We need a condenser for our polarizing microscope, the one that goes to geology and materials labs. It's an achromatic condenser with an iris, a polarizer that turns, and a top lens that swings out for the 4x objective. It has to fill our strongest objective (40x, NA 0.75), and with the top lens out it should light a 5 mm field at NA 0.1. The iris should shut down to NA 0.15 with the top lens in, move with less than 2 N and stay where it's put. People will swing the lens with a slide in place, up to 1.2 mm thick, and it mustn't touch. Once out, it should lie at least 5 mm below its working height so the slide holder has room. Under 5 N at the finger, please, staying where it's left and coming back to centre within 0.05 mm. The polarizer turns all the way round, reads to 10 degrees or finer, and locks.

It hangs in our existing carrier. The fork takes a round 46 mm neck, 8.5 mm long, with a flat shoulder resting on top. The clamp bears on a 45 degree flank that narrows to 43.6 mm and ends 1 mm under the shoulder. One small key may stand out of the neck to set the azimuth, nothing else. Keep the whole thing under 80 mm tall, within 42 mm of the optical axis and under 280 g. Students will shove the controls against their ends, so allow for 50 N. It's used indoors at 10 to 40 °C and wiped with ethanol.

We'll build about 2,000 a year. It's a premium accessory, so optical quality comes before price, but we're a small instrument-turning shop: anything that needs its own die has to earn it, and our fitters can set screws but have no time to lap or match parts.

## Design

**What the stand and the user fix**

The carrier fixes the lower end: a 46 mm neck, 8.5 mm long, that may carry only one key. The slide fixes the upper end. Between them come polarizer, iris, lenses and a head that must move under a slide it may not touch. The hard loads are 50 N shoves at the controls. In normal use the forces are a few newtons, and accuracy decides the sizes.

Mass decides the body material. The housing has about 26 cm³ of metal: 70 g in aluminium, but 220 g in brass, which would use most of the 280 g. The body pieces are aluminium 6061-T6, anodised black.

**Two body pieces around the iris**

A one-piece body would need the iris loaded from below, and a 41 mm bore for its 40.9 mm ring would leave the neck only 1.3 mm of wall above the clamp's flank. So the body splits at the iris. The housing takes polarizer and iris from its ends, and a cover closes it with three M2.5 screws. The lever slot is then open at the cover's lower face and can be milled from there.

Ideally the iris would lie in the front focal plane, but that plane falls among the lenses, an estimated 23 mm higher. The offset stays open. It costs evenness: the cone leans by 23/13² = 0.14 NA for each millimetre off the axis.

**Getting the top lens out of the way**

A vertical pivot would swing the lens sideways with no rise, but the head would stay at full height beside the slide and miss the 5 mm drop. I use a level, radial pivot, and the head tips backward through 60 degrees. Its highest point is then 20.8 cos 60° + 9.2 sin 60° = 18.4 mm above the pivot, against 24.1 mm in use, a drop of 5.7 mm. The ring's nearest edge stands 17.6 sin 60° − 9.1 cos 60° = 10.7 mm from the axis, about the radius of the main lens's mouth.

The price is a rise during the swing. The cell's rim is 6 mm from its centre and 24.1 mm above the pivot, so it climbs √(24.1² + 6²) − 24.1 = 0.74 mm. In focus under a 1.2 mm slide the rim has 1.05 mm of air, which leaves 0.31 mm.

**A pivot with no play**

A plain pivot with 0.04 mm of running play would use most of the 0.05 mm allowed at the lens. Instead, two disc springs push arm and knob outward onto a greased 60 degree cone on the pivot screw with 37 N, which centres the knob. The same friction holds the head: 37 N × (2.5/sin 30° + 2.1) mm × 0.12 ≈ 31 N mm. The roughly 10 g head, at most 24 mm from the pivot, pulls with less than 2.4 N mm. At the tab, 9.3 mm out, the finger needs 3.3 N.

One aluminium block carries both ends of the swing. An M2 stop screw sets the upright position, and the block's sloping roof takes the arm when it is out. A 1.5 mm spring pin keeps the block from turning.

A shove of 50 N at the tab against the roof adds 66 N there. Together they bend the pivot screw's 2.3 mm neck with about 1,040 N mm, or 870 MPa. 17-4PH stainless steel yields at about 1,170 MPa if aged to H900, which must be specified, but tightening and the neck's notch have still to be added.

**An iris that opens to 22 mm and shuts to 3 mm**

Eight blades of 0.05 mm spring steel pivot on a 30 mm circle in the iris base. Their other pins ride in radial slots of a brass actuator ring. Over 88 degrees of lever travel each blade turns about 41 degrees inward from concentric, and its inner edge comes within 1.5 mm of the axis.

The ring runs under the cover's lip with 0.2 mm of end play. Four lengths set that play, each held to 0.025 mm, so it stays between 0.1 and 0.3 mm without matching parts. A stainless leaf, 20 x 1.6 x 0.4 mm and bowed by 0.4 mm, presses on the rim with 48EIδ/L³ ≈ 4 N and holds any setting. The ends of the cover's slot stop the lever.

**Hanging the polarizer in a clean neck**

Retaining screws through the neck would foul the fork. So the polarizer ring goes in from below and hangs on a brass nut, screwed into its top from above. The nut's flange runs on a step 2.6 mm above the shoulder. There a thumb screw can reach its rim, and the screw's 8 mm head clears the shoulder by 0.6 mm. The dial has 72 ticks, one every 5 degrees, about 2 mm apart.

**Lenses without strain**

Strained glass spoils extinction, so no lens is pressed in. Seats are 0.1 mm over the glass. Over 30 K the aluminium seat and a 23 mm lens differ by only about 0.01 mm. A doublet corrects colour, a main lens follows it, and the top lens brings the focal length from 26 to 13 mm. The top cell shifts 0.3 mm each way under three centring screws.

**What 2,000 a year pays for**

Housing, cover, cells, rings and pivot screw are turned, with seats and registers cut in one chucking. The knob and stop block are milled. Three pieces should earn a die. The cranked arm would come out of a 17 cm³ block for about 1 cm³ of metal, so it is die-cast in zinc, with its fits machined. The 16,000 blades are blanked. The 32,000 brass blade pins are cold-headed and riveted. Lever and leaf are laser-cut. Lenses, filter, washers, disc springs and the other screws are bought; the lenses are ground to our radii.

**Putting it together**

1. Rivet the pins and weave the blades into the base.
2. Turn the filter to extinction with the scale at zero, cement it and fit its retainer.
3. Grease the polarizer ring, put it in from below and screw on its nut from above.
4. Fit the iris base and run two side screws into its dimples, which line it up with the scale.
5. Add the leaf, then the actuator with its lever.
6. Fit the stop block to the cover, and the cover to the housing.
7. Load the lens cell from below and lock it in the sleeve.
8. Bond knob to arm and fit the top cell. Run in the pivot screw with its washers and springs, then set the stop and centring screws.
9. Fit the key and lock screws and check extinction.

**Check against the brief**

- NA 0.75: met. The narrowest bore ahead of the lenses is 21.6 mm, and 10.8/13 = 0.83. The lean leaves 0.80 at the edge of a 0.5 mm field.
- NA 0.1 over 5 mm, lens out: to be tested.
- Iris down to NA 0.15: met, 1.5/13 = 0.12.
- Iris under 2 N and staying put: estimated at 0.9 to 1.3 N, to be tested, since the blades rub near closure.
- Clear of the slide: met on paper with 0.31 mm, or 0.24 mm if the centring screws hold the cell 0.3 mm off, provided the condenser is in focus and no higher. The buyer must confirm that the carrier has a stop there.
- 5 mm drop: met, 5.7 mm.
- Swing under 5 N: estimated at 3.3 N and about 4 N to start it, to be tested, since it hangs on the grease's friction.
- Staying put: met, 31 N mm of friction against less than 2.4 N mm of weight. There is no detent.
- Return within 0.05 mm: to be tested. The stop bears 6.7 mm below the pivot and the lens sits over three times as far above it, so the stop must repeat to about 0.015 mm.
- Polarizer: full turn, 5 degree scale and lock are met. Its drag depends on the grease and is to be tested.
- Carrier fit: met, with a 46 x 8.5 mm neck and a 45 degree flank to 43.6 mm, ending 1 mm under the shoulder. Only the key stands out of the neck, by 0.9 mm.
- Height and reach: met, 71.8 mm of 80 and 37.8 mm of 42, the latter at the lever.
- Mass: met, about 245 g of 280.
- 50 N shove: met at the iris lever, where 50 N × 8.4 mm on a 4 x 1 mm section gives 158 MPa, and hardened spring steel yields above 1,000. At the swing head it isn't shown: the full stress in the pivot screw's neck must be worked out, and the pressure of its shoulder on a ring of aluminium only 0.5 mm wide, which is also to be tested. If either is too high, the pivot screw must grow.
- Indoor use and ethanol wiping: anodising, glass and steel stand wiping, but the arm's paint must be specified as ethanol-proof. Cement, film and grease would not survive dipping. The grease's drag is to be tested at 10 and 40 °C.
- Cost: not costed. The three dies must be quoted against machining or, for the blades, etching.
- Fitting: met, no step laps or matches parts.

The main weak spot is the low iris. At the edge of a 10x field I expect about 0.7 of the light in the middle. The buyer must say whether that will do; if not, the lenses need a lower focal plane.

design.py (build123d, millimetres) builds the pieces and their assembly, and ends with product, the parts list, where each made piece names the folder of its shop programs. Its other words: bodies: what moves as one, the first standing still; joins: how the copies of a body hold; joints: a tree, each at 0 in the pose drawn; after: joints that move first; holds_by: the pair that keeps a setting, or hand, or load; flexible: thin and springy; stops: copies that meet at the end of a range; loops: pins that close a linkage; order: each copy with the way it comes from, and how far; show: about six seconds of the product at work; stands: false if it is held, hung or bolted down; mounted: what a wall, door or bench holds; comes_out: pulls right out; along: threaded on before the wire is fixed; bends: pressed aside as the other moves; part_of: the larger machine; yearly: how many are made in a year; spec: the ratings, loads, sizes and flows of such a product; tolerances: datums, sizes and fits that matter, by piece. Part 1 of 2:

FILE: design.py
"""Swing-out achromatic microscope condenser, NA 0.9, with iris and rotating polarizer."""
from math import atan2, copysign, cos, degrees, radians, sin, sqrt, tan

from build123d import *


FRONT = -98  # bearing of the middle of the lever slot; the pivot lies along -x
EDGE = 0.3  # broken edges and lead-ins
PLAY, GLASS_PLAY = 0.08, 0.1  # running and slip fits, off the shaft, before anodising; round the lenses
END_PLAY, ACTUATOR_END_PLAY, CLOSE = 0.1, 0.2, 0.025  # the lengths that set them are held to plus or minus CLOSE
TICK_CUTTER, TICK_DEPTH = 1, 0.15  # ticks are 0.7 wide
FINE_PITCH, RELIEF_W, RELIEF_DEPTH = 0.5, 1.5, 0.15  # threads of the retaining rings
RETAINER_H, SPANNER_W, SPANNER_DEPTH = 3, 1.5, 0.8

# Polarizer
KNURL_D, KNURL_H, KNURL_TEETH, KNURL_DEPTH = 48.2, 2, 160, 0.6  # hobbed in one pass
DIAL_D, DIAL_H = 46.4, 6.4
DIAL_TICKS, DIAL_NUMBERED, SHORT_TICK, LONG_TICK = 72, 8, 1.1, 1.7
JOURNAL_D, JOURNAL_PLAY = 36, 0.1  # hard anodised and greased
NUT_D, NUT_H, NUT_Z, NUT_L, NUT_BORE, NUT_ROOM_D = 38.6, 4, 17.6, 4, 29, 39  # the ring hangs all round on this nut's greased flange
NUT_NECK_D, NUT_NECK_W, SPANNER_CIRCLE, SPANNER_HOLE = 31.2, 1, 34, 2
FILTER_D, FILTER_T, FILTER_Z, FILTER_CLEAR, FILTER_THREAD = 30, 2.5, 5, 28, 32

# Housing. The mount is the maker's own: the neck slides into the carrier's fork, and the shoulder lies on it
BODY_D, HOUSING_H, NECK_D, NECK_H = 55, 27.2, 46, 8.5
DOVETAIL_D, DOVETAIL_ROOT = 43.6, 1  # the carrier's clamp bears on its 45 degree flank and draws the shoulder down
KEY_ANGLE, KEY_Z, KEY_PROUD = 180, 9.5, 0.9  # an M3 screw meets the end of the fork, and sets the polarizer's zero to the stand
IRIS_BORE, IRIS_DEPTH = 41, 11.7
IRIS_TICKS, IRIS_TICK_L = (0, 16, 38, 57, 73, 86), 2.8  # open, NA 0.83, 0.6, 0.4, 0.26; the last is 0.07 with the top lens out
SCREW_CIRCLE, SCREW_START, SCREW_DEPTH = 46.5, FRONT + 60, 6  # three M2.5
SIDE_SCREWS, SIDE_SCREW_Z, SIDE_RELIEF_D, SIDE_RELIEF_L = (171, 180), 24.6, 1.7, 3.5  # two M1.6
LOCK_ANGLE, LOCK_Z, LOCK_L, LOCK_HEAD_D, LOCK_HEAD_H = 40, 19.6, 10, 8, 5  # thumb screw, wholly above the shoulder
INDEX_ANGLE, INDEX_D, INDEX_Z, INDEX_DEPTH = FRONT + 90, 1, 7.5, 0.4

# Cover
FLANGE_T, SLEEVE_D, SLEEVE_H, SLEEVE_FILLET = 4, 36.8, 18.8, 0.8
BEVEL_D, BEVEL_H, SLOT_H = 31.2, 2.2, 1.8
COUNTERBORE_D, COUNTERBORE_DEPTH, SCREW_CLEAR = 5.5, 2.7, 2.9
LIP_BORE, LIP_H, HEAD_ROOM_D, HEAD_ROOM_H = 38, 1.2, 34, 3.6
CELL_SCREW_ANGLE, CELL_SCREW_Z = -103, 41
TIPPED_L, TIP_D, TIP_OUT, TIP_IN = 5, 1.5, 0.75, 0.8  # M3 with a nylon tip
PIVOT_Z = 47.7
PIVOT_SEAT, SPOT_D = 17.8, 8.2  # spot face for the pivot screw and its seat washer

# Iris
BLADES, BLADE_W, BLADE_T, BLADE_SPAN, BLADE_TILT = 8, 6, 0.05, 135, 0.6
OVERTRAVEL = 5  # the blades open so far past concentric, and close to 3 mm
PIN_CIRCLE, PIN_D, PIN_L, PIN_HOLE = 30, 1.5, 1.5, 1.6
RIVET_D, RIVET_HEAD_H = 1, 0.03  # the head is swaged out to a feather edge, so that the next blades ride over it
APERTURE, BLADE_ROOM_D, BLADE_ROOM_H, BASE_FLOOR, BASE_SKIRT_BORE = 22, 38.4, 0.5, 2, 36  # five layers of blades at most
DIMPLE_D, DIMPLE_DRILL, DIMPLE_DEPTH, SIDE_TIP = 2, 1, 1.2, 0.38  # the side screws seat in them and set the base to the scale
ACTUATOR_RIM, ACTUATOR_H, ACTUATOR_HUB, ACTUATOR_LEAD = 2, 3.8, 37, 0.6
SLOT_FROM, SLOT_TO, SLOT_DEPTH = 12.6, 16.1, 1.8
LEAF_L, LEAF_W, LEAF_T, LEAF_PRESS, LEAF_ANGLE, RECESS_D = 20, 1.6, 0.4, 0.4, FRONT + 120, 25  # 4 N on the rim
LEVER_R, LEVER_W, LEVER_T, LEVER_TIP = 37.8, 4, 1, 1.7
LEVER_ROOT_W, LEVER_SCREW_R, LEVER_CLEAR = 5, 14.5, 2.2
TRAVEL, SETTING = 88, 31  # of the lever, from fully open

# Main cell and its lenses; a radius above 0 is centred below its face.
# f 13 with the top lens in and 26 with it out; up to NA 0.9 all rays meet within 0.1 of the axis.
# The iris lies at the lever slot, 23 under the focal plane: the edge of a 10x field gets 0.7 of the light, that of a 4x field (top lens out) 0.9
CONE_D, CONE_LAND, CONE_TOP_D, CONE_H, CELL_MOUTH = 30.6, 0.4, 22.8, 4.8, 22
CELL_D, CELL_L, LENS_STEP, LENS_D, LENS_CLEAR, LENS_THREAD = 27, 15, 3.5, 23, 21.4, 24
CELL_GROOVE_W, CELL_GROOVE_DEPTH = 2, 0.2  # for the cell screw, whose nylon tip can't dent the cell
SEAT_LEAD = 0.7  # leads the glass from a thread's core into its seat
MAIN_BOSS_D, MAIN_BOSS_H, MAIN_R = 21.8, 1.8, 43
MAIN_RIM, SPACER_L = 2, 2.15
FLINT_R, CEMENT_R, CROWN_R, FLINT_T, CROWN_T, CROWN_CLEAR = 32, 13, -19, 4.4, 12.1, 21.6

# Swing head; heights from the pivot
ARM_W, ARM_T, ARM_X, ARM_TAIL, ARM_KNEE, ARM_SLOPE, ARM_DRAFT = 8, 2.5, 21.7, 8.7, 10.6, 42, 0.5
ARM_TOP_T, ARM_BEND_R, ARM_FILLET = 2.8, 3, 1
RING_D, RING_BORE, RING_Z, RING_H, RING_DRAFT = 18.4, 14.3, 17.6, 3.5, 1
TOP_CELL_D, TOP_CELL_LAND, TOP_CELL_H, TOP_CELL_RIM, TOP_LENS_D = 15.8, 0.9, 3, 12, 11
TOP_SPIGOT_D, TOP_NECK_D, TOP_SPIGOT_L, TOP_SPIGOT_LAND = 13.7, 12.9, 2.7, 0.3  # a dovetail, which the centring screws draw down
TOP_CELL_MOUTH, TOP_LENS_CLEAR, TOP_LENS_SUNK = 12.3, 10.2, 0.1  # the lens lies on a ground land, under the cell's rim
TOP_LENS_R, TOP_LENS_T = -7.1, 5  # in focus the rim is 1.05 under a 1.2 slide, and rises 0.74 as it swings
KNOB_D, KNOB_END, HUB_D, TAB_T, TAB_L, TAB_W, TAB_FILLET = 7.6, 34, 8.2, 2.5, 10.3, 4, 3.2
SQUARE, SQUARE_R, SQUARE_PLAY, SQUARE_L, ARM_SPOT = 5.6, 1.5, 0.04, 2.3, 0.1  # a bonded slip fit
KNOB_BORE, KNOB_CLEAR, SEAT_X, SEAT_ANGLE = 6, 4.1, 23.5, 60  # the springs centre the knob on the pivot's greased cone
PIVOT_D, PIVOT_PLAY, PIVOT_THREAD_L, PIVOT_NECK_D, PIVOT_NECK_W = 4, 0.04, 4.1, 2.3, 1  # M3, from aged bar
DRIVER_W, DRIVER_DEPTH = 1, 0.7
SHIM_D, SHIM_T, THRUST_T = 8, 0.5, 0.3  # greased washers on both sides of the springs; the thin one holds the arm on the knob
DISC_D, DISC_BORE, DISC_T, DISC_H = 8, 4.2, 0.2, 0.28  # two in series, each 0.45 high when free: 37 N
BLOCK_X, BLOCK_Y, BLOCK_W, BLOCK_ROOF = 25.4, 4.5, 7, 30
BLOCK_SCREW, BLOCK_SCREW_DEPTH, BLOCK_CLEAR, SINK_D = (-23.2, 6.3), 5, 2.4, 4.7  # M2
BLOCK_PIN, BLOCK_PIN_D, BLOCK_PIN_L = (-23.2, 10), 1.5, 8  # keeps the block from turning
STOP_X, STOP_H = 20.4, 3.3  # M2; the arm is left bare of paint where it bears
SWING = 60  # until the arm lies on the stop block's roof


def sag(radius, d):
    """How far a lens face lies below its vertex at the diameter d."""
    return radius - copysign(sqrt(radius**2 - d**2 / 4), radius)


def polar(r, angle, z=0):
    return r * cos(radians(angle)), r * sin(radians(angle)), z


def radial(r, angle, z):
    """A place on a cylinder, with its z pointing outward."""
    return Rot(Z=angle) * Pos(r, 0, z) * Rot(Y=90)


def tick_circle(d):
    """The radius at which the cutter stands that grooves a cylinder."""
    return (d + TICK_CUTTER) / 2 - TICK_DEPTH


def seat_x(d):
    """How far from the optical axis the pivot's cone has the diameter d."""
    return SEAT_X - (KNOB_BORE - d) / 2 / tan(radians(SEAT_ANGLE / 2))


def rims(part, *places):
    """The round edges about the z axis at each (diameter, height)."""
    return [e for e in part.edges().filter_by(GeomType.CIRCLE) for d, z in places
            if abs(2 * e.radius - d) + (e.arc_center - Vector(0, 0, z)).length < 0.001]


# Heights above the floor, and sizes that follow from the others
NECK_Z = DIAL_H + END_PLAY
SEAM_Z = NECK_Z + HOUSING_H
FLANGE_Z, CELL_Z = SEAM_Z + FLANGE_T, SEAM_Z + SLEEVE_H
BASE_Z, ACTUATOR_Z = SEAM_Z - IRIS_DEPTH, SEAM_Z - LIP_H - ACTUATOR_END_PLAY - ACTUATOR_RIM
BASE_H, LEVER_Z = ACTUATOR_Z - BASE_Z, ACTUATOR_Z + ACTUATOR_H
DOVETAIL_Z = NECK_H - DOVETAIL_ROOT - (NECK_D - DOVETAIL_D) / 2
NUT_RELIEF_Z = NUT_Z - NUT_L - FINE_PITCH
TICK_START = FRONT - TRAVEL / 2 - degrees(LEVER_W / BODY_D)  # read at the lever's left edge
PIVOT_ANGLES = [FRONT - TRAVEL / 2 + OVERTRAVEL + 360 / BLADES * k for k in range(BLADES)]
LEAF_R = (IRIS_BORE - PLAY) / 2 - LEAF_PRESS
RECESS_R = LEAF_R + LEAF_T - sqrt(RECESS_D**2 - LEAF_L**2) / 2
CHORD = PIN_CIRCLE * sin(radians(BLADE_SPAN / 2))
LEVER_HOLES = [polar(LEVER_SCREW_R, side * 180 / BLADES)[:2] for side in (-1, 1)]
SPACER_Z = LENS_STEP - MAIN_RIM - SPACER_L
DOUBLET_Z = SPACER_Z + sag(FLINT_R, LENS_CLEAR)
RETAINER_Z = DOUBLET_Z - FLINT_T - CROWN_T - sag(CROWN_R, CROWN_CLEAR)
LENS_RELIEF_Z, FILTER_RELIEF_Z = round(RETAINER_Z - RELIEF_W / 2, 1), FILTER_Z - RELIEF_W / 2
FILTER_SEAT, LENS_SEAT, TOP_SEAT = (d + GLASS_PLAY for d in (FILTER_D, LENS_D, TOP_LENS_D))
TOP_LENS_RIM = round(TOP_LENS_T + sag(TOP_LENS_R, TOP_LENS_CLEAR), 2)
TOP_SEAT_Z = TOP_CELL_H - TOP_LENS_SUNK - TOP_LENS_RIM
RING_TOP = RING_Z + RING_H
ARM_TOP = RING_TOP - EDGE
DISC_X = PIVOT_SEAT + SHIM_T
THRUST_X = DISC_X + 2 * DISC_H
KNOB_X = ARM_X - ARM_SPOT - SQUARE_L
KNOB_L, PIVOT_L = KNOB_END - KNOB_X, KNOB_END - END_PLAY - PIVOT_SEAT
LEAN = tan(radians(ARM_DRAFT))
STOP_Y = ARM_W / 2 - (ARM_TOP + PIVOT_Z - FLANGE_Z - STOP_H) * LEAN
RIDGE_Y, FLANK = BLOCK_Y + BLOCK_W / 2, radians(SWING + ARM_DRAFT)
BLOCK_H = round(PIVOT_Z - FLANGE_Z - (ARM_W / 2 - ARM_TOP * LEAN - RIDGE_Y * cos(FLANK)) / sin(FLANK), 2)
EAVES_H = BLOCK_H - BLOCK_W / 2 * tan(radians(BLOCK_ROOF))
UP, DOWN = (Align.CENTER, Align.CENTER, Align.MIN), (Align.CENTER, Align.CENTER, Align.MAX)


def make_housing():
    with BuildPart() as housing:
        with BuildSketch(Plane.XZ):
            Polygon((0, 0), (NECK_D / 2, 0), (NECK_D / 2, DOVETAIL_Z), (DOVETAIL_D / 2, NECK_H - DOVETAIL_ROOT), (DOVETAIL_D / 2, NECK_H),
                    (BODY_D / 2, NECK_H), (BODY_D / 2, HOUSING_H), (0, HOUSING_H), align=None)
        revolve(axis=Axis.Z)
        with Locations((0, 0, HOUSING_H)):
            CounterBoreHole(JOURNAL_D / 2, IRIS_BORE / 2, IRIS_DEPTH)
            Hole(NUT_ROOM_D / 2, SEAM_Z - NUT_Z)
        chamfer(rims(housing, (BODY_D, NECK_H), (JOURNAL_D, 0), (IRIS_BORE, HOUSING_H)), EDGE)
        chamfer(rims(housing, (BODY_D, HOUSING_H), (NECK_D, 0)), EDGE / 2)
        with Locations(polar(RECESS_R, LEAF_ANGLE, ACTUATOR_Z - NECK_Z)):  # recess for the friction leaf
            Cylinder(RECESS_D / 2, ACTUATOR_RIM, align=UP, mode=Mode.SUBTRACT)
        with Locations((0, 0, HOUSING_H)), PolarLocations(SCREW_CIRCLE / 2, 3, SCREW_START):
            Hole(2.5 / 2, SCREW_DEPTH)
        with Locations(*[polar(tick_circle(BODY_D), TICK_START + a, HOUSING_H) for a in IRIS_TICKS]):
            Hole(TICK_CUTTER / 2, IRIS_TICK_L)
        with Locations(*[radial(BODY_D / 2, a, SIDE_SCREW_Z - NECK_Z) for a in SIDE_SCREWS]):
            CounterBoreHole(1.6 / 2, SIDE_RELIEF_D / 2, SIDE_RELIEF_L, BODY_D / 4)
        with Locations(radial(NECK_D / 2, KEY_ANGLE, KEY_Z - NECK_Z), radial(BODY_D / 2, LOCK_ANGLE, LOCK_Z - NECK_Z)):
            Hole(3 / 2, BODY_D / 4)
        with Locations(radial(NECK_D / 2, INDEX_ANGLE, INDEX_Z - NECK_Z)):  # index of the polarizer's scale
            Hole(INDEX_D / 2, INDEX_DEPTH)
    return housing.part


def make_cover():
    with BuildPart() as cover:
        Cylinder((IRIS_BORE - PLAY) / 2, LIP_H, align=DOWN)
        with BuildSketch(Plane.XZ):
            Polygon((0, 0), (BODY_D / 2, 0), (BODY_D / 2, FLANGE_T), (SLEEVE_D / 2, FLANGE_T),
                    (SLEEVE_D / 2, SLEEVE_H - BEVEL_H), (BEVEL_D / 2, SLEEVE_H), (0, SLEEVE_H), align=None)
        revolve(axis=Axis.Z)
        with Locations(Pos(Z=-LIP_H) * Rot(X=180)):
            CounterBoreHole(CELL_D / 2, HEAD_ROOM_D / 2, LIP_H + HEAD_ROOM_H)
            Hole(LIP_BORE / 2, LIP_H + SLOT_H)
        fillet(rims(cover, (SLEEVE_D, FLANGE_T)), SLEEVE_FILLET)
        chamfer(rims(cover, (BODY_D, FLANGE_T), (IRIS_BORE - PLAY, -LIP_H), (CELL_D, SLEEVE_H)), EDGE)
        chamfer(rims(cover, (BODY_D, 0)), EDGE / 2)
        with BuildSketch(Plane.XY.offset(SLOT_H)):  # lever slot; its ends are the stops of the iris
            Polygon((0, 0), polar(BODY_D, FRONT - TRAVEL / 2), polar(BODY_D, FRONT + TRAVEL / 2), align=None)
            with PolarLocations(BODY_D / 2, 2, FRONT - TRAVEL / 2, TRAVEL, endpoint=True):
                Rectangle(BODY_D, LEVER_W)
        extrude(amount=-SLOT_H - LIP_H, mode=Mode.SUBTRACT)
        with Locations((0, 0, FLANGE_T)), PolarLocations(SCREW_CIRCLE / 2, 3, SCREW_START):
            CounterBoreHole(SCREW_CLEAR / 2, COUNTERBORE_D / 2, COUNTERBORE_DEPTH)
        with Locations(Pos(*BLOCK_SCREW) * Rot(X=180)):
            CounterSinkHole(BLOCK_CLEAR / 2, SINK_D / 2, counter_sink_angle=90)
        with Locations(BLOCK_PIN):
            Hole(BLOCK_PIN_D / 2)
        with Locations(radial(SLEEVE_D / 2, 180, PIVOT_Z - SEAM_Z)):
            CounterBoreHole(3 / 2, SPOT_D / 2, SLEEVE_D / 2 - PIVOT_SEAT, SLEEVE_D / 4)
        with Locations(radial(SLEEVE_D / 2, CELL_SCREW_ANGLE, CELL_SCREW_Z - SEAM_Z)):
            Hole(3 / 2, SLEEVE_D / 4)
    return cover.part


def make_iris_base():
    with BuildPart() as base:
        Cylinder((IRIS_BORE - PLAY) / 2, BASE_H, align=UP)
        Cylinder(BASE_SKIRT_BORE / 2, BASE_H - BLADE_ROOM_H - BASE_FLOOR, align=UP, mode=Mode.SUBTRACT)
        with Locations((0, 0, BASE_H)):
            CounterBoreHole(APERTURE / 2, BLADE_ROOM_D / 2, BLADE_ROOM_H)
            with PolarLocations(PIN_CIRCLE / 2, BLADES, PIVOT_ANGLES[0]):
                Hole(PIN_HOLE / 2)
        chamfer(rims(base, (IRIS_BORE - PLAY, 0), (IRIS_BORE - PLAY, BASE_H)), EDGE)
        with Locations(*[radial((IRIS_BORE - PLAY) / 2, a, SIDE_SCREW_Z - BASE_Z) for a in SIDE_SCREWS]):
            CounterSinkHole(DIMPLE_DRILL / 2, DIMPLE_D / 2, DIMPLE_DEPTH, counter_sink_angle=90)
    return base.part


def make_iris_blade():
    with BuildPart() as blade:
        with BuildSketch():
            with BuildLine(mode=Mode.PRIVATE) as spine:
                RadiusArc((0, 0), (CHORD, 0), -PIN_CIRCLE / 2)
            SlotArc(spine.edge(), BLADE_W)
            with Locations((0, 0), (CHORD, 0)):
                Circle(RIVET_D / 2, mode=Mode.SUBTRACT)
        extrude(amount=BLADE_T)
    return blade.part


def make_blade_pin():
    with BuildPart() as pin:
        Cylinder(PIN_D / 2, PIN_L, align=DOWN)
        chamfer(rims(pin, (PIN_D, -PIN_L)), EDGE / 2)
        Cylinder(RIVET_D / 2, BLADE_T, align=UP)
        with Locations((0, 0, BLADE_T)):
            Cone(PIN_D / 2, RIVET_D / 2, RIVET_HEAD_H, align=UP)
    return pin.part


def make_actuator_ring():
    with BuildPart() as ring:
        Cylinder((IRIS_BORE - PLAY) / 2, ACTUATOR_RIM, align=UP)
        Cylinder(ACTUATOR_HUB / 2, ACTUATOR_H, align=UP)
        Hole(APERTURE / 2)
        chamfer(rims(ring, (IRIS_BORE - PLAY, 0)), ACTUATOR_LEAD)
        with BuildSketch(), PolarLocations((SLOT_FROM + SLOT_TO) / 2, BLADES):
            SlotCenterToCenter(SLOT_TO - SLOT_FROM, PIN_HOLE)
        extrude(amount=SLOT_DEPTH, mode=Mode.SUBTRACT)
        with Locations(*LEVER_HOLES):
            Hole(2 / 2)
    return ring.part


def make_iris_lever():
    with BuildPart() as lever:
        with BuildSketch() as outline:
            with BuildLine(mode=Mode.PRIVATE) as root:
                RadiusArc(*LEVER_HOLES, -LEVER_SCREW_R)
            SlotArc(root.edge(), LEVER_ROOT_W)
            with Locations(((LEVER_SCREW_R + LEVER_R) / 2, 0)):
                Rectangle(LEVER_R - LEVER_SCREW_R, LEVER_W)
            corners = outline.vertices().filter_by(lambda v: abs(abs(v.Y) - LEVER_W / 2) < 0.001).group_by(Axis.X)
            fillet(corners[0], LEVER_T)
            fillet(outline.vertices().group_by(Axis.X)[-1], LEVER_TIP)
            with Locations(*LEVER_HOLES):
                Circle(LEVER_CLEAR / 2, mode=Mode.SUBTRACT)
        extrude(amount=LEVER_T)
    return lever.part


def make_friction_leaf():
    # fitted, it rests on its ends and the actuator bows it by LEAF_PRESS; drawn straight
    with BuildPart() as leaf:
        Box(LEAF_W, LEAF_L, LEAF_T, align=UP)
    return leaf.part


def make_main_cell():
    with BuildPart() as cell:
        with BuildSketch(Plane.XZ):
            Polygon((LENS_THREAD / 2, -CELL_L), ((CELL_D - PLAY) / 2, -CELL_L), ((CELL_D - PLAY) / 2, 0), (CONE_D / 2, 0),
                    (CONE_D / 2, CONE_LAND), (CONE_TOP_D / 2, CONE_H), (CELL_MOUTH / 2, CONE_H), (CELL_MOUTH / 2, LENS_STEP),
                    (LENS_SEAT / 2, LENS_STEP), (LENS_SEAT / 2, LENS_RELIEF_Z + RELIEF_W + SEAT_LEAD),
                    ((LENS_THREAD - FINE_PITCH) / 2, LENS_RELIEF_Z + RELIEF_W), (LENS_THREAD / 2, LENS_RELIEF_Z + RELIEF_W), align=None)
            with Locations((LENS_THREAD / 2, LENS_RELIEF_Z + RELIEF_W / 2)):  # thread relief
                Rectangle(2 * RELIEF_DEPTH, RELIEF_W, mode=Mode.SUBTRACT)
            with Locations(((CELL_D - PLAY) / 2, CELL_SCREW_Z - CELL_Z)):
                Rectangle(2 * CELL_GROOVE_DEPTH, CELL_GROOVE_W, mode=Mode.SUBTRACT)
        revolve(axis=Axis.Z)
        chamfer(rims(cell, (CELL_D - PLAY, -CELL_L)), EDGE)
    return cell.part


def make_lens_spacer():
    with BuildPart() as spacer:
        Cylinder(LENS_D / 2, SPACER_L, align=UP)
        Hole(LENS_CLEAR / 2)
    return spacer.part


def retainer(thread, clear):
    """A threaded ring that bears on its glass at z = 0, with two spanner slots."""
    with BuildPart() as ring:
        Cylinder(thread / 2, RETAINER_H, align=DOWN)
        Hole(clear / 2)
        chamfer(rims(ring, (thread, 0), (thread, -RETAINER_H)), EDGE)
        with Locations((0, 0, -RETAINER_H)):
            Box(2 * thread, SPANNER_W, SPANNER_DEPTH, align=UP, mode=Mode.SUBTRACT)
    return ring.part


def make_lens_retainer():
    return retainer(LENS_THREAD, CROWN_CLEAR)


def make_filter_retainer():
    return retainer(FILTER_THREAD, FILTER_CLEAR)


def make_polarizer_ring():
    with BuildPart() as ring:
        Cylinder(KNURL_D / 2, KNURL_H, align=UP)
        Cylinder(DIAL_D / 2, DIAL_H, align=UP)
        Cylinder((JOURNAL_D - JOURNAL_PLAY) / 2, NUT_Z, align=UP)
        with Locations(Rot(X=180)):
            CounterBoreHole(FILTER_CLEAR / 2, FILTER_SEAT / 2, FILTER_Z + FILTER_T)
            Hole(FILTER_THREAD / 2, FILTER_RELIEF_Z)
        with Locations((0, 0, NUT_Z)):
            Hole(FILTER_THREAD / 2, NUT_Z - NUT_RELIEF_Z)
        with Locations((0, 0, FILTER_RELIEF_Z), (0, 0, NUT_RELIEF_Z - RELIEF_W)):  # thread reliefs
            Cylinder(FILTER_THREAD / 2 + RELIEF_DEPTH, RELIEF_W, align=UP, mode=Mode.SUBTRACT)
        chamfer(rims(ring, (KNURL_D, 0), (KNURL_D, KNURL_H), (JOURNAL_D - JOURNAL_PLAY, NUT_Z)), EDGE)
        chamfer(rims(ring, (FILTER_SEAT, FILTER_RELIEF_Z + RELIEF_W)), SEAT_LEAD)
        for count, length in (DIAL_TICKS, SHORT_TICK), (DIAL_NUMBERED, LONG_TICK):
            with Locations((0, 0, DIAL_H)), PolarLocations(tick_circle(DIAL_D), count):
                Hole(TICK_CUTTER / 2, length)
        with BuildSketch(), PolarLocations(KNURL_D / 2, KNURL_TEETH):  # straight knurl
            RegularPolygon(KNURL_DEPTH, 3, rotation=180)
        extrude(amount=KNURL_H, mode=Mode.SUBTRACT)
    return ring.part


def make_polarizer_nut():
    with BuildPart() as nut:
        Cylinder(NUT_D / 2, NUT_H, align=UP)
        Cylinder(NUT_NECK_D / 2, NUT_NECK_W, align=DOWN)
        with Locations((0, 0, -NUT_NECK_W)):
            Cylinder(FILTER_THREAD / 2, NUT_L - NUT_NECK_W, align=DOWN)
        Hole(NUT_BORE / 2)
        chamfer(rims(nut, (FILTER_THREAD, -NUT_L), (NUT_D, 0), (NUT_D, NUT_H)), EDGE)
        with Locations((0, 0, NUT_H)), PolarLocations(SPANNER_CIRCLE / 2, 2):
            Hole(SPANNER_HOLE / 2, SPANNER_HOLE)
    return nut.part


def arm_line(inset, top_inset, lean):
    """One face of the cranked arm in the XZ plane, from tail to ring."""
    slope = tan(radians(ARM_SLOPE))
    x, knee = inset - ARM_X, ARM_KNEE - inset * tan(radians(45 - ARM_SLOPE / 2))
    top = ARM_TOP - top_inset
    return [(x - lean * ARM_TAIL, -ARM_TAIL), (x + lean * knee, knee), (x + lean * knee + (top - knee) / slope, top), (-RING_BORE / 2, top)]


def arm_casting():
    outer, inner = arm_line(0, 0, -LEAN), arm_line(ARM_T, ARM_TOP_T, LEAN)
    with BuildPart() as arm:
        with BuildSketch(Plane.XZ):
            with BuildLine():
                FilletPolyline(*outer[1:], radius=ARM_BEND_R)
                FilletPolyline(*inner, radius=ARM_FILLET)
                Polyline(outer[1], outer[0], inner[0])
                Line(outer[-1], inner[-1])
            make_face()
        extrude(amount=ARM_W, both=True)
        with BuildSketch(Plane.YZ), Locations((0, ARM_TOP)):
            Trapezoid(ARM_W, ARM_TOP + ARM_TAIL, 90 - ARM_DRAFT, rotation=180, align=(Align.CENTER, Align.MIN))
        extrude(amount=-KNOB_END, mode=Mode.INTERSECT)
        with BuildSketch(Plane.XZ) as ring:
            Polygon((0, RING_Z), (RING_D / 2 - RING_H * tan(radians(RING_DRAFT)), RING_Z), (RING_D / 2, ARM_TOP),
                    (RING_D / 2 - EDGE, RING_TOP), (0, RING_TOP), align=None)
        revolve(axis=Axis.Z)
    return arm.part


def make_swing_arm():
    with BuildPart() as arm:
        add(arm_casting())
        with Locations((0, 0, RING_TOP)):
            Hole(RING_BORE / 2, 2 * RING_H)
        with Locations(*[radial(RING_D / 2, a, RING_Z + RING_H / 2) for a in (0, 120, 240)]):
            Hole(1.6 / 2, RING_D / 4)
        with BuildSketch(Plane.YZ.offset(ARM_SPOT - ARM_X)):  # seat of the knob
            Circle(ARM_W / 2)
        extrude(amount=-ARM_T, mode=Mode.SUBTRACT)
        with BuildSketch(Plane.YZ):
            RectangleRounded(SQUARE, SQUARE, SQUARE_R)
        extrude(amount=-KNOB_END, mode=Mode.SUBTRACT)
    return arm.part


def make_top_cell():
    with BuildPart() as cell:
        with BuildSketch(Plane.XZ):
            Polygon((TOP_CELL_MOUTH / 2, -TOP_SPIGOT_L), (TOP_SPIGOT_D / 2, -TOP_SPIGOT_L), (TOP_SPIGOT_D / 2, TOP_SPIGOT_LAND - TOP_SPIGOT_L),
                    (TOP_NECK_D / 2, 0), (TOP_CELL_D / 2, 0), (TOP_CELL_D / 2, TOP_CELL_LAND), (TOP_CELL_RIM / 2, TOP_CELL_H),
                    (TOP_SEAT / 2, TOP_CELL_H), (TOP_SEAT / 2, TOP_SEAT_Z), ((TOP_LENS_CLEAR + GLASS_PLAY) / 2, TOP_SEAT_Z), align=None)
        revolve(axis=Axis.Z)
        chamfer(rims(cell, (TOP_CELL_D, 0), (TOP_SPIGOT_D, -TOP_SPIGOT_L)), EDGE / 2)
    return cell.part


def make_knob():
    with BuildPart() as knob:
        with BuildSketch():
            RectangleRounded(SQUARE - SQUARE_PLAY, SQUARE - SQUARE_PLAY, SQUARE_R - SQUARE_PLAY / 2)
        extrude(amount=SQUARE_L)
        chamfer(knob.faces().sort_by(Axis.Z)[0].edges(), EDGE / 2)
        with Locations((0, 0, SQUARE_L)):
            Cylinder(KNOB_D / 2, KNOB_L - SQUARE_L, align=UP)
        with BuildSketch(Plane.XY.offset(KNOB_L)) as tab:
            Circle(HUB_D / 2)
            Rectangle(TAB_L, TAB_W, align=(Align.MIN, Align.CENTER))
            fillet(tab.vertices().filter_by(lambda v: abs(v.Y) > 1).group_by(Axis.X)[0], TAB_FILLET)
            fillet(tab.vertices().group_by(Axis.X)[-1], 2 * EDGE)
        extrude(amount=-TAB_T)
        chamfer(knob.faces().sort_by(Axis.Z)[-1].edges(), EDGE)
        with Locations((0, 0, KNOB_L)):
            Hole(KNOB_BORE / 2, KNOB_END - SEAT_X)
        with Locations((0, 0, SEAT_X - KNOB_X)):
            CounterSinkHole(KNOB_CLEAR / 2, KNOB_BORE / 2, counter_sink_angle=SEAT_ANGLE)
    return knob.part


def make_pivot_screw():
    shoulder, head = PIVOT_D - PIVOT_PLAY, KNOB_BORE - PIVOT_PLAY
    with BuildPart() as screw:
        with BuildSketch(Plane.XZ):
            Polygon((0, 0), (shoulder / 2, 0), (shoulder / 2, seat_x(shoulder) - PIVOT_SEAT), (head / 2, seat_x(head) - PIVOT_SEAT),
                    (head / 2, PIVOT_L), (0, PIVOT_L), align=None)
        revolve(axis=Axis.Z)
        Cylinder(PIVOT_NECK_D / 2, PIVOT_NECK_W, align=DOWN)
        with Locations((0, 0, -PIVOT_NECK_W)):
            Cylinder(3 / 2, PIVOT_THREAD_L - PIVOT_NECK_W, align=DOWN)
        chamfer(rims(screw, (3, -PIVOT_THREAD_L), (head, PIVOT_L)), EDGE)
        with Locations((0, 0, PIVOT_L)):
            Box(2 * head, DRIVER_W, DRIVER_DEPTH, align=DOWN, mode=Mode.SUBTRACT)
    return screw.part


def make_stop_block():
    with BuildPart() as block:
        with BuildSketch():
            with Locations((-BLOCK_X, BLOCK_Y)):
                Rectangle(BLOCK_X / 2, BLOCK_W, align=Align.MIN)
            Circle(SLEEVE_D / 2 + EDGE, mode=Mode.SUBTRACT)
            Circle(BODY_D / 2 - EDGE, mode=Mode.INTERSECT)
        extrude(amount=BLOCK_H)
        with BuildSketch(Plane.YZ):  # roof
            Polygon((BLOCK_Y, 0), (BLOCK_Y + BLOCK_W, 0), (BLOCK_Y + BLOCK_W, EAVES_H), (RIDGE_Y, BLOCK_H), (BLOCK_Y, EAVES_H), align=None)
        extrude(amount=-BODY_D, mode=Mode.INTERSECT)
        Cone(SLEEVE_D / 2 + EDGE + SLEEVE_FILLET, SLEEVE_D / 2 + EDGE, SLEEVE_FILLET, align=UP, mode=Mode.SUBTRACT)
        for place, d in (BLOCK_SCREW, 2), (BLOCK_PIN, BLOCK_PIN_D):
            with Locations(place):
                Cylinder(d / 2, BLOCK_SCREW_DEPTH, align=UP, mode=Mode.SUBTRACT)
        with Locations(Pos(-STOP_X, BLOCK_Y, STOP_H) * Rot(X=90)):
            Hole(2 / 2)
    return block.part


# Bought parts
def lens(d, top, r_top, low, r_low):
    """A lens between two round faces, given by their heights on the axis and their radii."""
    with BuildPart() as glass:
        with BuildSketch(Plane.XZ):
            with BuildLine():
                a = ThreePointArc(*[(x / 2, top - sag(r_top, x)) for x in (0, d / 2, d)])
                b = ThreePointArc(*[(x / 2, low - sag(r_low, x)) for x in (0, d / 2, d)])
                Line(a @ 0, b @ 0)
                Line(a @ 1, b @ 1)
            make_face()
        revolve(axis=Axis.Z)
    return glass.part


def make_doublet_flint():
    return lens(LENS_D, 0, FLINT_R, -FLINT_T, CEMENT_R)


def make_doublet_crown():
    return lens(LENS_D, -FLINT_T, CEMENT_R, -FLINT_T - CROWN_T, CROWN_R)


def make_main_lens():
    with BuildPart() as glass:
        with BuildSketch(Plane.XZ):
            with BuildLine():
                face = ThreePointArc(*[(x / 2, MAIN_BOSS_H + sag(MAIN_R, MAIN_BOSS_D) - sag(MAIN_R, x)) for x in (0, MAIN_BOSS_D / 2, MAIN_BOSS_D)])
                Polyline(face @ 1, (MAIN_BOSS_D / 2, 0), (LENS_D / 2, 0), (LENS_D / 2, -MAIN_RIM), (0, -MAIN_RIM), face @ 0)
            make_face()
        revolve(axis=Axis.Z)
        fillet(rims(glass, (MAIN_BOSS_D, MAIN_BOSS_H)), 2 * EDGE)
        chamfer(rims(glass, (LENS_D, 0)), EDGE / 2)
    return glass.part


def make_top_lens():
    with BuildPart() as glass:
        with Locations((0, 0, -TOP_LENS_T - TOP_LENS_R)):
            Sphere(-TOP_LENS_R)
        split(bisect_by=Plane.XY.offset(-TOP_LENS_RIM), keep=Keep.BOTTOM)
        Cylinder(TOP_LENS_D / 2, TOP_LENS_RIM, align=DOWN)
        chamfer(rims(glass, (TOP_LENS_D, 0)), EDGE / 2)
    return glass.part


def make_polarizing_filter():
    with BuildPart() as disc:
        Cylinder(FILTER_D / 2, FILTER_T, align=UP)
        chamfer(rims(disc, (FILTER_D, 0), (FILTER_D, FILTER_T)), EDGE / 2)
    return disc.part


def shim_ring(thickness):
    with BuildPart() as shim:
        Cylinder(SHIM_D / 2, thickness, align=UP)
        Hole(PIVOT_D / 2)
    return shim.part


def spring_pin(d, length):
    with BuildPart() as pin:
        Cylinder(d / 2, length, align=UP)
        chamfer(rims(pin, (d, 0), (d, length)), 0.1 * d)
        Hole(0.3 * d)
        Box(0.12 * d, d, length, align=(Align.CENTER, Align.MIN, Align.MIN), mode=Mode.SUBTRACT)
    return pin.part


def make_disc_spring():
    with BuildPart() as disc:
        with BuildSketch(Plane.XZ):
            Polygon((DISC_BORE / 2, 0), (DISC_D / 2, DISC_H - DISC_T), (DISC_D / 2, DISC_H), (DISC_BORE / 2, DISC_T), align=None)
        revolve(axis=Axis.Z)
    return disc.part


def set_screw(d, length, key):
    with BuildPart() as screw:
        Cylinder(d / 2, length, align=DOWN)
        chamfer(rims(screw, (d, 0), (d, -length)), 0.12 * d)
        with BuildSketch():
            RegularPolygon(key / 2, 6, major_radius=False)
        extrude(amount=-d / 2, mode=Mode.SUBTRACT)
    return screw.part


def slotted_set_screw(d, length):
    with BuildPart() as screw:
        Cylinder(d / 2, length, align=DOWN)
        chamfer(rims(screw, (d, 0), (d, -length)), 0.12 * d)
        Box(2 * d, 0.2 * d, 0.4 * d, align=DOWN, mode=Mode.SUBTRACT)
    return screw.part


def make_cell_screw_tip():
    with BuildPart() as tip:
        Cylinder(TIP_D / 2, TIP_OUT + TIP_IN, align=UP)
        chamfer(rims(tip, (TIP_D, 0)), 0.08 * TIP_D)
    return tip.part


def make_cell_screw():
    with BuildPart() as screw:
        with Locations((0, 0, TIPPED_L)):
            add(set_screw(3, TIPPED_L - TIP_OUT, 1.5))
        add(make_cell_screw_tip(), mode=Mode.SUBTRACT)
    return screw.part


def pan_screw(d, length, head_h):
    with BuildPart() as screw:
        Cylinder(d, head_h, align=UP)
        fillet(rims(screw, (2 * d, head_h)), 0.55 * head_h)
        Cylinder(d / 2, length, align=DOWN)
        chamfer(rims(screw, (d, -length)), 0.12 * d)
        with BuildSketch(Plane.XY.offset(head_h)), PolarLocations(0, 2, angular_range=180):  # cross recess
            Rectangle(1.1 * d, d / 4)
        extrude(amount=-0.6 * head_h, mode=Mode.SUBTRACT)
    return screw.part


def sunk_screw(d, length, head_d, key):
    with BuildPart() as screw:
        Cone(d / 2, head_d / 2, (head_d - d) / 2, align=DOWN)
        Cylinder(d / 2, length, align=DOWN)
        chamfer(rims(screw, (d, -length)), 0.1 * d)
        with BuildSketch():
            RegularPolygon(key / 2, 6, major_radius=False)
        extrude(amount=-d / 2, mode=Mode.SUBTRACT)
    return screw.part


def thumb_screw(d, length, head_d, head_h):
    with BuildPart() as screw:
        Cylinder(head_d / 2, head_h, align=UP)
        chamfer(rims(screw, (head_d, 0), (head_d, head_h)), EDGE)
        with BuildSketch(), PolarLocations(head_d / 2, 30):  # straight knurl
            RegularPolygon(EDGE, 4)
        extrude(amount=head_h, mode=Mode.SUBTRACT)
        Cylinder(d / 2, length, align=DOWN)
        chamfer(rims(screw, (d, -length)), EDGE)
    return screw.part

# The iris as set: each blade reaches from its hole in the base to a slot three places on.
LEVER_ANGLE = FRONT - TRAVEL / 2 + SETTING
SPREAD = BLADE_SPAN + SETTING - OVERTRAVEL
BLADE_Z = ACTUATOR_Z - (BLADE_ROOM_H + BLADE_T + CHORD * sin(radians(BLADE_TILT))) / 2
along, across, _ = polar(PIN_CIRCLE / 2, SPREAD)
tip_x, tip_y, _ = polar(along + sqrt((CHORD * cos(radians(BLADE_TILT)))**2 - across**2), SPREAD)
HEADING = degrees(atan2(tip_y, tip_x - PIN_CIRCLE / 2))
blade_places = [Rot(Z=a) * Pos(PIN_CIRCLE / 2, 0, BLADE_Z) * Rot(Z=HEADING) * Rot(Y=-BLADE_TILT) for a in PIVOT_ANGLES]
drive_places = [place * Pos(CHORD, 0, BLADE_T) * Rot(Y=180 + BLADE_TILT) for place in blade_places]

if __name__ == "__main__":
    blade, pin = make_iris_blade(), make_blade_pin()
    cover_screw, lever_screw = pan_screw(2.5, 6, 2.1), pan_screw(2, 4, 1.6)
    side_screw, centring_screw = set_screw(1.6, 8, 0.7), slotted_set_screw(1.6, 2)
    cell_screw_place = radial((CELL_D - PLAY) / 2 - CELL_GROOVE_DEPTH, CELL_SCREW_ANGLE, CELL_SCREW_Z)
    lever_place = Pos(Z=LEVER_Z) * Rot(Z=LEVER_ANGLE)
    assembly = Compound(children=[
        Pos(Z=NECK_Z) * make_housing(),  # Housing-1
        Pos(Z=SEAM_Z) * make_cover(),  # Cover-1
        *[Pos(*polar(SCREW_CIRCLE / 2, SCREW_START + a, FLANGE_Z - COUNTERBORE_DEPTH)) * cover_screw for a in (0, 120, 240)],  # Cover screw
        Pos(Z=BASE_Z) * make_iris_base(),  # Iris base-1
        *[radial((IRIS_BORE - PLAY) / 2 - SIDE_TIP + 8, a, SIDE_SCREW_Z) * side_screw for a in SIDE_SCREWS],  # Side screw
        *[place * blade for place in blade_places],  # Iris blade
        *[place * Rot(Y=BLADE_TILT) * pin for place in blade_places],  # Blade pin
        *[place * pin for place in drive_places],  # Blade pin
        Pos(Z=ACTUATOR_Z) * Rot(Z=LEVER_ANGLE) * make_actuator_ring(),  # Actuator ring-1
        lever_place * make_iris_lever(),  # Iris lever-1
        *[lever_place * Pos(*hole, LEVER_T) * lever_screw for hole in LEVER_HOLES],  # Lever screw
        radial(LEAF_R, LEAF_ANGLE, ACTUATOR_Z + ACTUATOR_RIM / 2) * make_friction_leaf(),  # Friction leaf-1
        Pos(Z=CELL_Z) * make_main_cell(),  # Main cell-1
        Pos(Z=CELL_Z + LENS_STEP) * make_main_lens(),  # Main lens-1
        Pos(Z=CELL_Z + SPACER_Z) * make_lens_spacer(),  # Lens spacer-1
        Pos(Z=CELL_Z + DOUBLET_Z) * make_doublet_flint(),  # Doublet flint-1
        Pos(Z=CELL_Z + DOUBLET_Z) * make_doublet_crown(),  # Doublet crown-1
        Pos(Z=CELL_Z + RETAINER_Z) * make_lens_retainer(),  # Lens retainer-1
        cell_screw_place * make_cell_screw(),  # Cell screw-1
        cell_screw_place * make_cell_screw_tip(),  # Cell screw tip-1
        Pos(Z=PIVOT_Z) * make_swing_arm(),  # Swing arm-1
        Pos(Z=PIVOT_Z + RING_TOP) * make_top_cell(),  # Top cell-1
        Pos(Z=PIVOT_Z + RING_TOP + TOP_CELL_H - TOP_LENS_SUNK) * make_top_lens(),  # Top lens-1
        *[radial(TOP_SPIGOT_D / 2 + 2, a, PIVOT_Z + RING_Z + RING_H / 2) * centring_screw for a in (0, 120, 240)],  # Centring screw
        radial(KNOB_X, 180, PIVOT_Z) * make_knob(),  # Knob-1
        radial(PIVOT_SEAT, 180, PIVOT_Z) * shim_ring(SHIM_T),  # Seat washer-1
        radial(DISC_X, 180, PIVOT_Z) * make_disc_spring(),  # Disc spring-1
        radial(THRUST_X, 180, PIVOT_Z) * Rot(X=180) * make_disc_spring(),  # Disc spring-2
        radial(THRUST_X, 180, PIVOT_Z) * shim_ring(THRUST_T),  # Thrust washer-1
        radial(PIVOT_SEAT, 180, PIVOT_Z) * make_pivot_screw(),  # Pivot screw-1
        Pos(Z=FLANGE_Z) * make_stop_block(),  # Stop block-1
        Pos(*BLOCK_SCREW, SEAM_Z + (SINK_D - 4.5) / 2) * Rot(X=180) * sunk_screw(2, 8, 4.5, 1.3),  # Block screw-1
        Pos(*BLOCK_PIN, SEAM_Z + EDGE) * spring_pin(BLOCK_PIN_D, BLOCK_PIN_L),  # Block pin-1
        Pos(-STOP_X, STOP_Y + 8, FLANGE_Z + STOP_H) * Rot(X=-90) * set_screw(2, 8, 0.9),  # Stop screw-1
        Rot(Z=FRONT) * make_polarizer_ring(),  # Polarizer ring-1
        Pos(Z=FILTER_Z) * make_polarizing_filter(),  # Polarizing filter-1
        Pos(Z=FILTER_Z) * make_filter_retainer(),  # Filter retainer-1
        Pos(Z=NUT_Z) * make_polarizer_nut(),  # Polarizer nut-1
        radial(NECK_D / 2 + KEY_PROUD, KEY_ANGLE, KEY_Z) * set_screw(3, 5, 1.5),  # Key screw-1
        radial(NUT_D / 2 + LOCK_L, LOCK_ANGLE, LOCK_Z) * thumb_screw(3, LOCK_L, LOCK_HEAD_D, LOCK_HEAD_H),  # Lock screw-1
    ])

ALU, BLACK = "aluminium 6061-T6", "#3c3c3e anodised"
ABOVE, BELOW, LEFT, RIGHT = [0, 0, 1], [0, 0, -1], [-1, 0, 0], [1, 0, 0]
NUMBERS = range(1, BLADES + 1)
TAB_GRIP = [TAB_T / 2 - KNOB_END, 0, PIVOT_Z - TAB_L + 1]
LOCK_GRIP = polar(NUT_D / 2 + LOCK_L + LOCK_HEAD_H / 2, LOCK_ANGLE, LOCK_Z)


def made(folder, material=ALU, finish=BLACK, **more):
    return {"folder": folder, "material": material, "finish": finish, **more}


def optic(name, grams, finish="clear glass"):
    return {"bought": name, "material": "glass", "finish": finish, "grams": grams}


def thread(male, d, start, end, pitch=FINE_PITCH):
    """The retainers' fine pitch is also the coarse pitch of M3."""
    return [{"male": male, "d": d, "pitch": pitch, "from": start, "to": end}]


def held(datum, *faces):
    """Plane faces that are held close to the datum face; each is given by a diameter on it and its height."""
    points = [[d / 2, 0, z] for d, z in (datum, *faces)]
    return {"datums": points[:1], "features": [{"at": at, "place": CLOSE} for at in points[1:]]}


def put(copy, way=None, travel=10):
    return {"put": [copy], "from": way, "travel": travel} if way else {"put": [copy]}


def put_round(name, angles):
    return [put(f"{name}-{k}", polar(1, a)) for k, a in enumerate(angles, 1)]


# An optics shop grinds the lenses to these radii; they are bought, but are no catalogue sizes
DOUBLET = "achromatic doublet 23 mm, f 36 mm, strain-free glasses n 1.517 and 1.847, coated 400-700 nm"
TIPPED = "set screw with nylon tip M3 x 5, socket 1.5"
product = {
    "name": "Swing-out achromatic microscope condenser with rotating polarizer",
    "yearly": 2000,
    "part_of": "polarizing microscope",
    "stands": False, "mounted": ["Housing-1"],  # in use it hangs in the carrier; on a bench it stands on the polarizer ring
    "pieces": {
        "Housing": made("housing"),
        "Cover": made("cover", threads=thread(False, 3, [-PIVOT_SEAT, 0, PIVOT_Z - SEAM_Z], [-CELL_D / 2, 0, PIVOT_Z - SEAM_Z])),
        "Iris base": made("iris_base"),
        "Iris blade": made("iris_blade", "spring steel", "blackened steel", flexible=True),
        "Blade pin": made("blade_pin", "brass C260", "brass", set=True),
        "Actuator ring": made("actuator_ring", "brass C360", "black"),
        "Iris lever": made("iris_lever", "spring steel", "blackened steel"),
        "Friction leaf": made("friction_leaf", "stainless spring steel 301", "stainless steel", flexible=True),
        "Main cell": made("main_cell", threads=thread(False, LENS_THREAD, [0, 0, -CELL_L], [0, 0, LENS_RELIEF_Z])),
        "Lens spacer": made("lens_spacer"),
        "Lens retainer": made("lens_retainer", threads=thread(True, LENS_THREAD, [0, 0, -RETAINER_H], [0, 0, 0])),
        "Swing arm": made("swing_arm", "zinc", "#3c3c3e paint"),
        "Top cell": made("top_cell"),
        "Knob": made("knob"),
        "Pivot screw": made("pivot_screw", "stainless steel 17-4PH", "stainless steel", threads=thread(True, 3, [0, 0, -PIVOT_THREAD_L], [0, 0, -PIVOT_NECK_W])),
        "Stop block": made("stop_block"),
        "Polarizer ring": made("polarizer_ring", threads=thread(False, FILTER_THREAD, [0, 0, 0], [0, 0, FILTER_RELIEF_Z])
                               + thread(False, FILTER_THREAD, [0, 0, NUT_Z], [0, 0, NUT_RELIEF_Z])),
        "Polarizer nut": made("polarizer_nut", "brass C360", "black", threads=thread(True, FILTER_THREAD, [0, 0, -NUT_L], [0, 0, -NUT_NECK_W])),
        "Filter retainer": made("filter_retainer", threads=thread(True, FILTER_THREAD, [0, 0, -RETAINER_H], [0, 0, 0])),
        "Top lens": optic("singlet lens 11 mm, plano-convex, ground land, f 10 mm, strain-free glass n 1.713", 1.4),
        "Main lens": optic("singlet lens 23 mm, plano-convex, stepped rim, f 60 mm, strain-free glass n 1.713", 6.6),
        "Doublet flint": optic(DOUBLET, 14.5),
        "Doublet crown": optic(DOUBLET, 7.4),
        "Polarizing filter": optic("linear polarizing filter 30 x 2.5, film between glass", 4.4, "smoked glass"),
        "Seat washer": {"bought": "shim ring 4 x 8 x 0.5, steel, DIN 988", "material": "spring steel", "finish": "blackened steel", "grams": 0.15},
        "Thrust washer": {"bought": "shim ring 4 x 8 x 0.3, steel, DIN 988", "material": "spring steel", "finish": "blackened steel", "grams": 0.09},
        "Block pin": {"bought": "slotted spring pin ISO 8752 1.5 x 8, heavy duty, 1.58 kN", "material": "spring steel", "finish": "blackened steel", "grams": 0.07, "flexible": True},
        "Disc spring": {"bought": "disc spring DIN 2093 C, 8 x 4.2 x 0.2, 39 N", "material": "spring steel", "finish": "blackened steel", "grams": 0.06, "flexible": True},
        "Lock screw": {"bought": "knurled thumb screw M3 x 10, head 8 x 5", "material": "stainless steel 303", "finish": "stainless steel", "grams": 2.4,
                       "threads": thread(True, 3, [0, 0, 0], [0, 0, -LOCK_L])},
        "Cover screw": {"bought": "ISO7045 M2.5x6", "finish": "nickel"},
        "Lever screw": {"bought": "ISO7045 M2x4", "finish": "blackened steel"},
        "Block screw": {"bought": "ISO10642 M2x8", "finish": "blackened steel"},
        "Side screw": {"bought": "ISO4026 M1.6x8", "finish": "blackened steel"},
        "Centring screw": {"bought": "slotted set screw ISO 4766 M1.6 x 2", "material": "steel", "finish": "blackened steel", "grams": 0.03,
                           "threads": thread(True, 1.6, [0, 0, 0], [0, 0, -2], 0.35)},
        "Stop screw": {"bought": "ISO4026 M2x8", "finish": "blackened steel"},
        "Cell screw": {"bought": TIPPED, "material": "steel, 45H", "finish": "blackened steel", "grams": 0.15, "threads": thread(True, 3, [0, 0, TIP_OUT], [0, 0, TIPPED_L])},
        "Cell screw tip": {"bought": TIPPED, "material": "pa66", "finish": "white nylon", "grams": 0.003},
        "Key screw": {"bought": "ISO4026 M3x5", "finish": "blackened steel"},
    },
    "bodies": {
        "frame": ["Housing-1"],
        "head": ["Swing arm-1", "Knob-1", "Thrust washer-1", "Top cell-1", "Top lens-1", "Centring screw-1", "Centring screw-2", "Centring screw-3"],
        "actuator": ["Actuator ring-1", "Iris lever-1", "Lever screw-1", "Lever screw-2"],
        "polarizer": ["Polarizer ring-1", "Polarizing filter-1", "Filter retainer-1", "Polarizer nut-1"],
        "lock": ["Lock screw-1"],
        **{f"blade {k}": [f"Iris blade-{k}", f"Blade pin-{k}", f"Blade pin-{k + BLADES}"] for k in NUMBERS},
    },
    # Thread lock holds the key screw; also the other set screws, the pivot, block and lever screws, both retainers and the nut
    # The filter is turned to extinction with the scale at zero, and cemented with soft silicone before its retainer goes in
    "joins": [["Knob-1", "Swing arm-1", "glue"], ["Top lens-1", "Top cell-1", "glue"], ["Polarizing filter-1", "Polarizer ring-1", "glue"],
              ["Key screw-1", "Housing-1", "glue"], ["Block pin-1", "Cover-1", "press"], ["Block pin-1", "Stop block-1", "press"],
              *[[f"Blade pin-{k + n}", f"Iris blade-{k}", "stake"] for k in NUMBERS for n in (0, BLADES)]],
    "joints": [
        {"name": "swing", "type": "hinge", "on": "frame", "moves": "head", "at": [-ARM_X, 0, PIVOT_Z], "axis": LEFT, "range": [0, SWING],
         "holds_by": ["Disc spring-2", "Thrust washer-1"]},
        {"name": "iris", "type": "hinge", "on": "frame", "moves": "actuator", "at": [0, 0, ACTUATOR_Z], "axis": ABOVE, "range": [-SETTING, TRAVEL - SETTING],
         "holds_by": ["Friction leaf-1", "Actuator ring-1"]},
        {"name": "lock", "type": "screw", "on": "frame", "moves": "lock", "at": polar(BODY_D / 2, LOCK_ANGLE, LOCK_Z), "axis": polar(-1, LOCK_ANGLE),
         "pitch": FINE_PITCH, "range": [-360 * 17, 0], "comes_out": True},
        {"name": "polarizer", "type": "hinge", "on": "frame", "moves": "polarizer", "at": [0, 0, NUT_Z], "axis": ABOVE, "after": {"lock": -180},
         "holds_by": ["Lock screw-1", "Polarizer nut-1"]},
        *[{"name": f"blade {k}", "type": "hinge", "on": "frame", "moves": f"blade {k}", "at": place.position, "axis": ABOVE} for k, place in zip(NUMBERS, blade_places)],
    ],
    "loops": [{"between": ["actuator", f"blade {k}"], "type": "slot", "at": place.position, "axis": ABOVE, "along": polar(1, a + SPREAD)}
              for k, place, a in zip(NUMBERS, drive_places, PIVOT_ANGLES)],
    "stops": [{"joint": "swing", "at": 0, "between": ["Swing arm-1", "Stop screw-1"]},
              {"joint": "swing", "at": SWING, "between": ["Swing arm-1", "Stop block-1"]},
              {"joint": "iris", "at": -SETTING, "between": ["Iris lever-1", "Cover-1"]},
              {"joint": "iris", "at": TRAVEL - SETTING, "between": ["Iris lever-1", "Cover-1"]},
              {"joint": "lock", "at": 0, "between": ["Lock screw-1", "Polarizer nut-1"]}],
    "bends": [["Friction leaf-1", "Actuator ring-1"]],
    "order": [
        *[{"group": f"blade {k}", "steps": [put(f"Iris blade-{k}"), put(f"Blade pin-{k}", BELOW), put(f"Blade pin-{k + BLADES}", ABOVE)]} for k in NUMBERS],
        {"group": "iris", "steps": [put("Iris base-1"), *[put(f"@blade {k}", ABOVE) for k in reversed(NUMBERS)]]},
        {"group": "actuator", "steps": [put("Actuator ring-1"), put("Iris lever-1", ABOVE), put("Lever screw-1", ABOVE), put("Lever screw-2", ABOVE)]},
        {"group": "cover", "steps": [put("Cover-1"), put("Stop block-1", ABOVE, 20), put("Block screw-1", BELOW), put("Block pin-1", BELOW),
                                     put("Stop screw-1", [0, 1, 0], 20)]},
        {"group": "cell", "steps": [put("Main cell-1"), put("Main lens-1", BELOW, 25), put("Lens spacer-1", BELOW, 25),
                                    {"put": ["Doublet flint-1", "Doublet crown-1"], "from": BELOW, "travel": 25}, put("Lens retainer-1", BELOW)]},
        {"group": "top", "steps": [put("Top cell-1"), put("Top lens-1", ABOVE)]},
        {"group": "head", "steps": [put("Swing arm-1"), put("Knob-1", LEFT), put("@top", ABOVE), *put_round("Centring screw", (0, 120, 240)),
                                    put("Pivot screw-1", LEFT, 25), *[put(copy, RIGHT) for copy in ("Thrust washer-1", "Disc spring-2", "Disc spring-1", "Seat washer-1")]]},
        {"group": "polarizer", "steps": [put("Polarizer ring-1"), put("Polarizing filter-1", BELOW), put("Filter retainer-1", BELOW)]},
        put("Housing-1"), put("@polarizer", BELOW, 15), put("Polarizer nut-1", ABOVE, 25),
        put("@iris", ABOVE, 15), *put_round("Side screw", SIDE_SCREWS),
        {"put": ["Friction leaf-1"], "path": [polar(-4, LEAF_ANGLE), [0, 0, 10]]},
        put("@actuator", ABOVE), put("@cover", ABOVE), *[put(f"Cover screw-{k}", ABOVE, 20) for k in (1, 2, 3)],
        put("@cell", ABOVE, 20), {"put": ["Cell screw-1", "Cell screw tip-1"], "from": polar(1, CELL_SCREW_ANGLE), "travel": 10},
        put("@head", LEFT, 40),  # the pivot screw turns in the knob as it draws the head in
        *put_round("Key screw", [KEY_ANGLE]), *put_round("Lock screw", [LOCK_ANGLE]),
    ],
    "tolerances": {
        "Housing": held((NECK_D + 4, HOUSING_H), (NUT_ROOM_D + 1, HOUSING_H - IRIS_DEPTH), (JOURNAL_D + 1, NUT_Z - NECK_Z), (JOURNAL_D + 4, 0)),
        "Cover": held((NECK_D, 0), (LIP_BORE + 1, -LIP_H)),
        "Iris base": held((BASE_SKIRT_BORE + 2, 0), (BLADE_ROOM_D + 1, BASE_H)),
        "Actuator ring": held((ACTUATOR_HUB, 0), (ACTUATOR_HUB + 2, ACTUATOR_RIM)),
        "Polarizer ring": held((JOURNAL_D + 4, DIAL_H), (JOURNAL_D - 2, NUT_Z)),
    },
    "show": [{"move": {"iris": -SETTING}, "seconds": 0.6}, {"move": {"swing": SWING}, "seconds": 1},
             {"move": {"iris": TRAVEL - SETTING}, "seconds": 1.2}, {"move": {"lock": -180}, "seconds": 0.4},
             {"move": {"polarizer": 90}, "seconds": 0.8}, {"move": {"polarizer": 0}, "seconds": 0.6},
             {"move": {"lock": 0}, "seconds": 0.4}, {"move": {"swing": 0, "iris": 0}, "seconds": 1}],
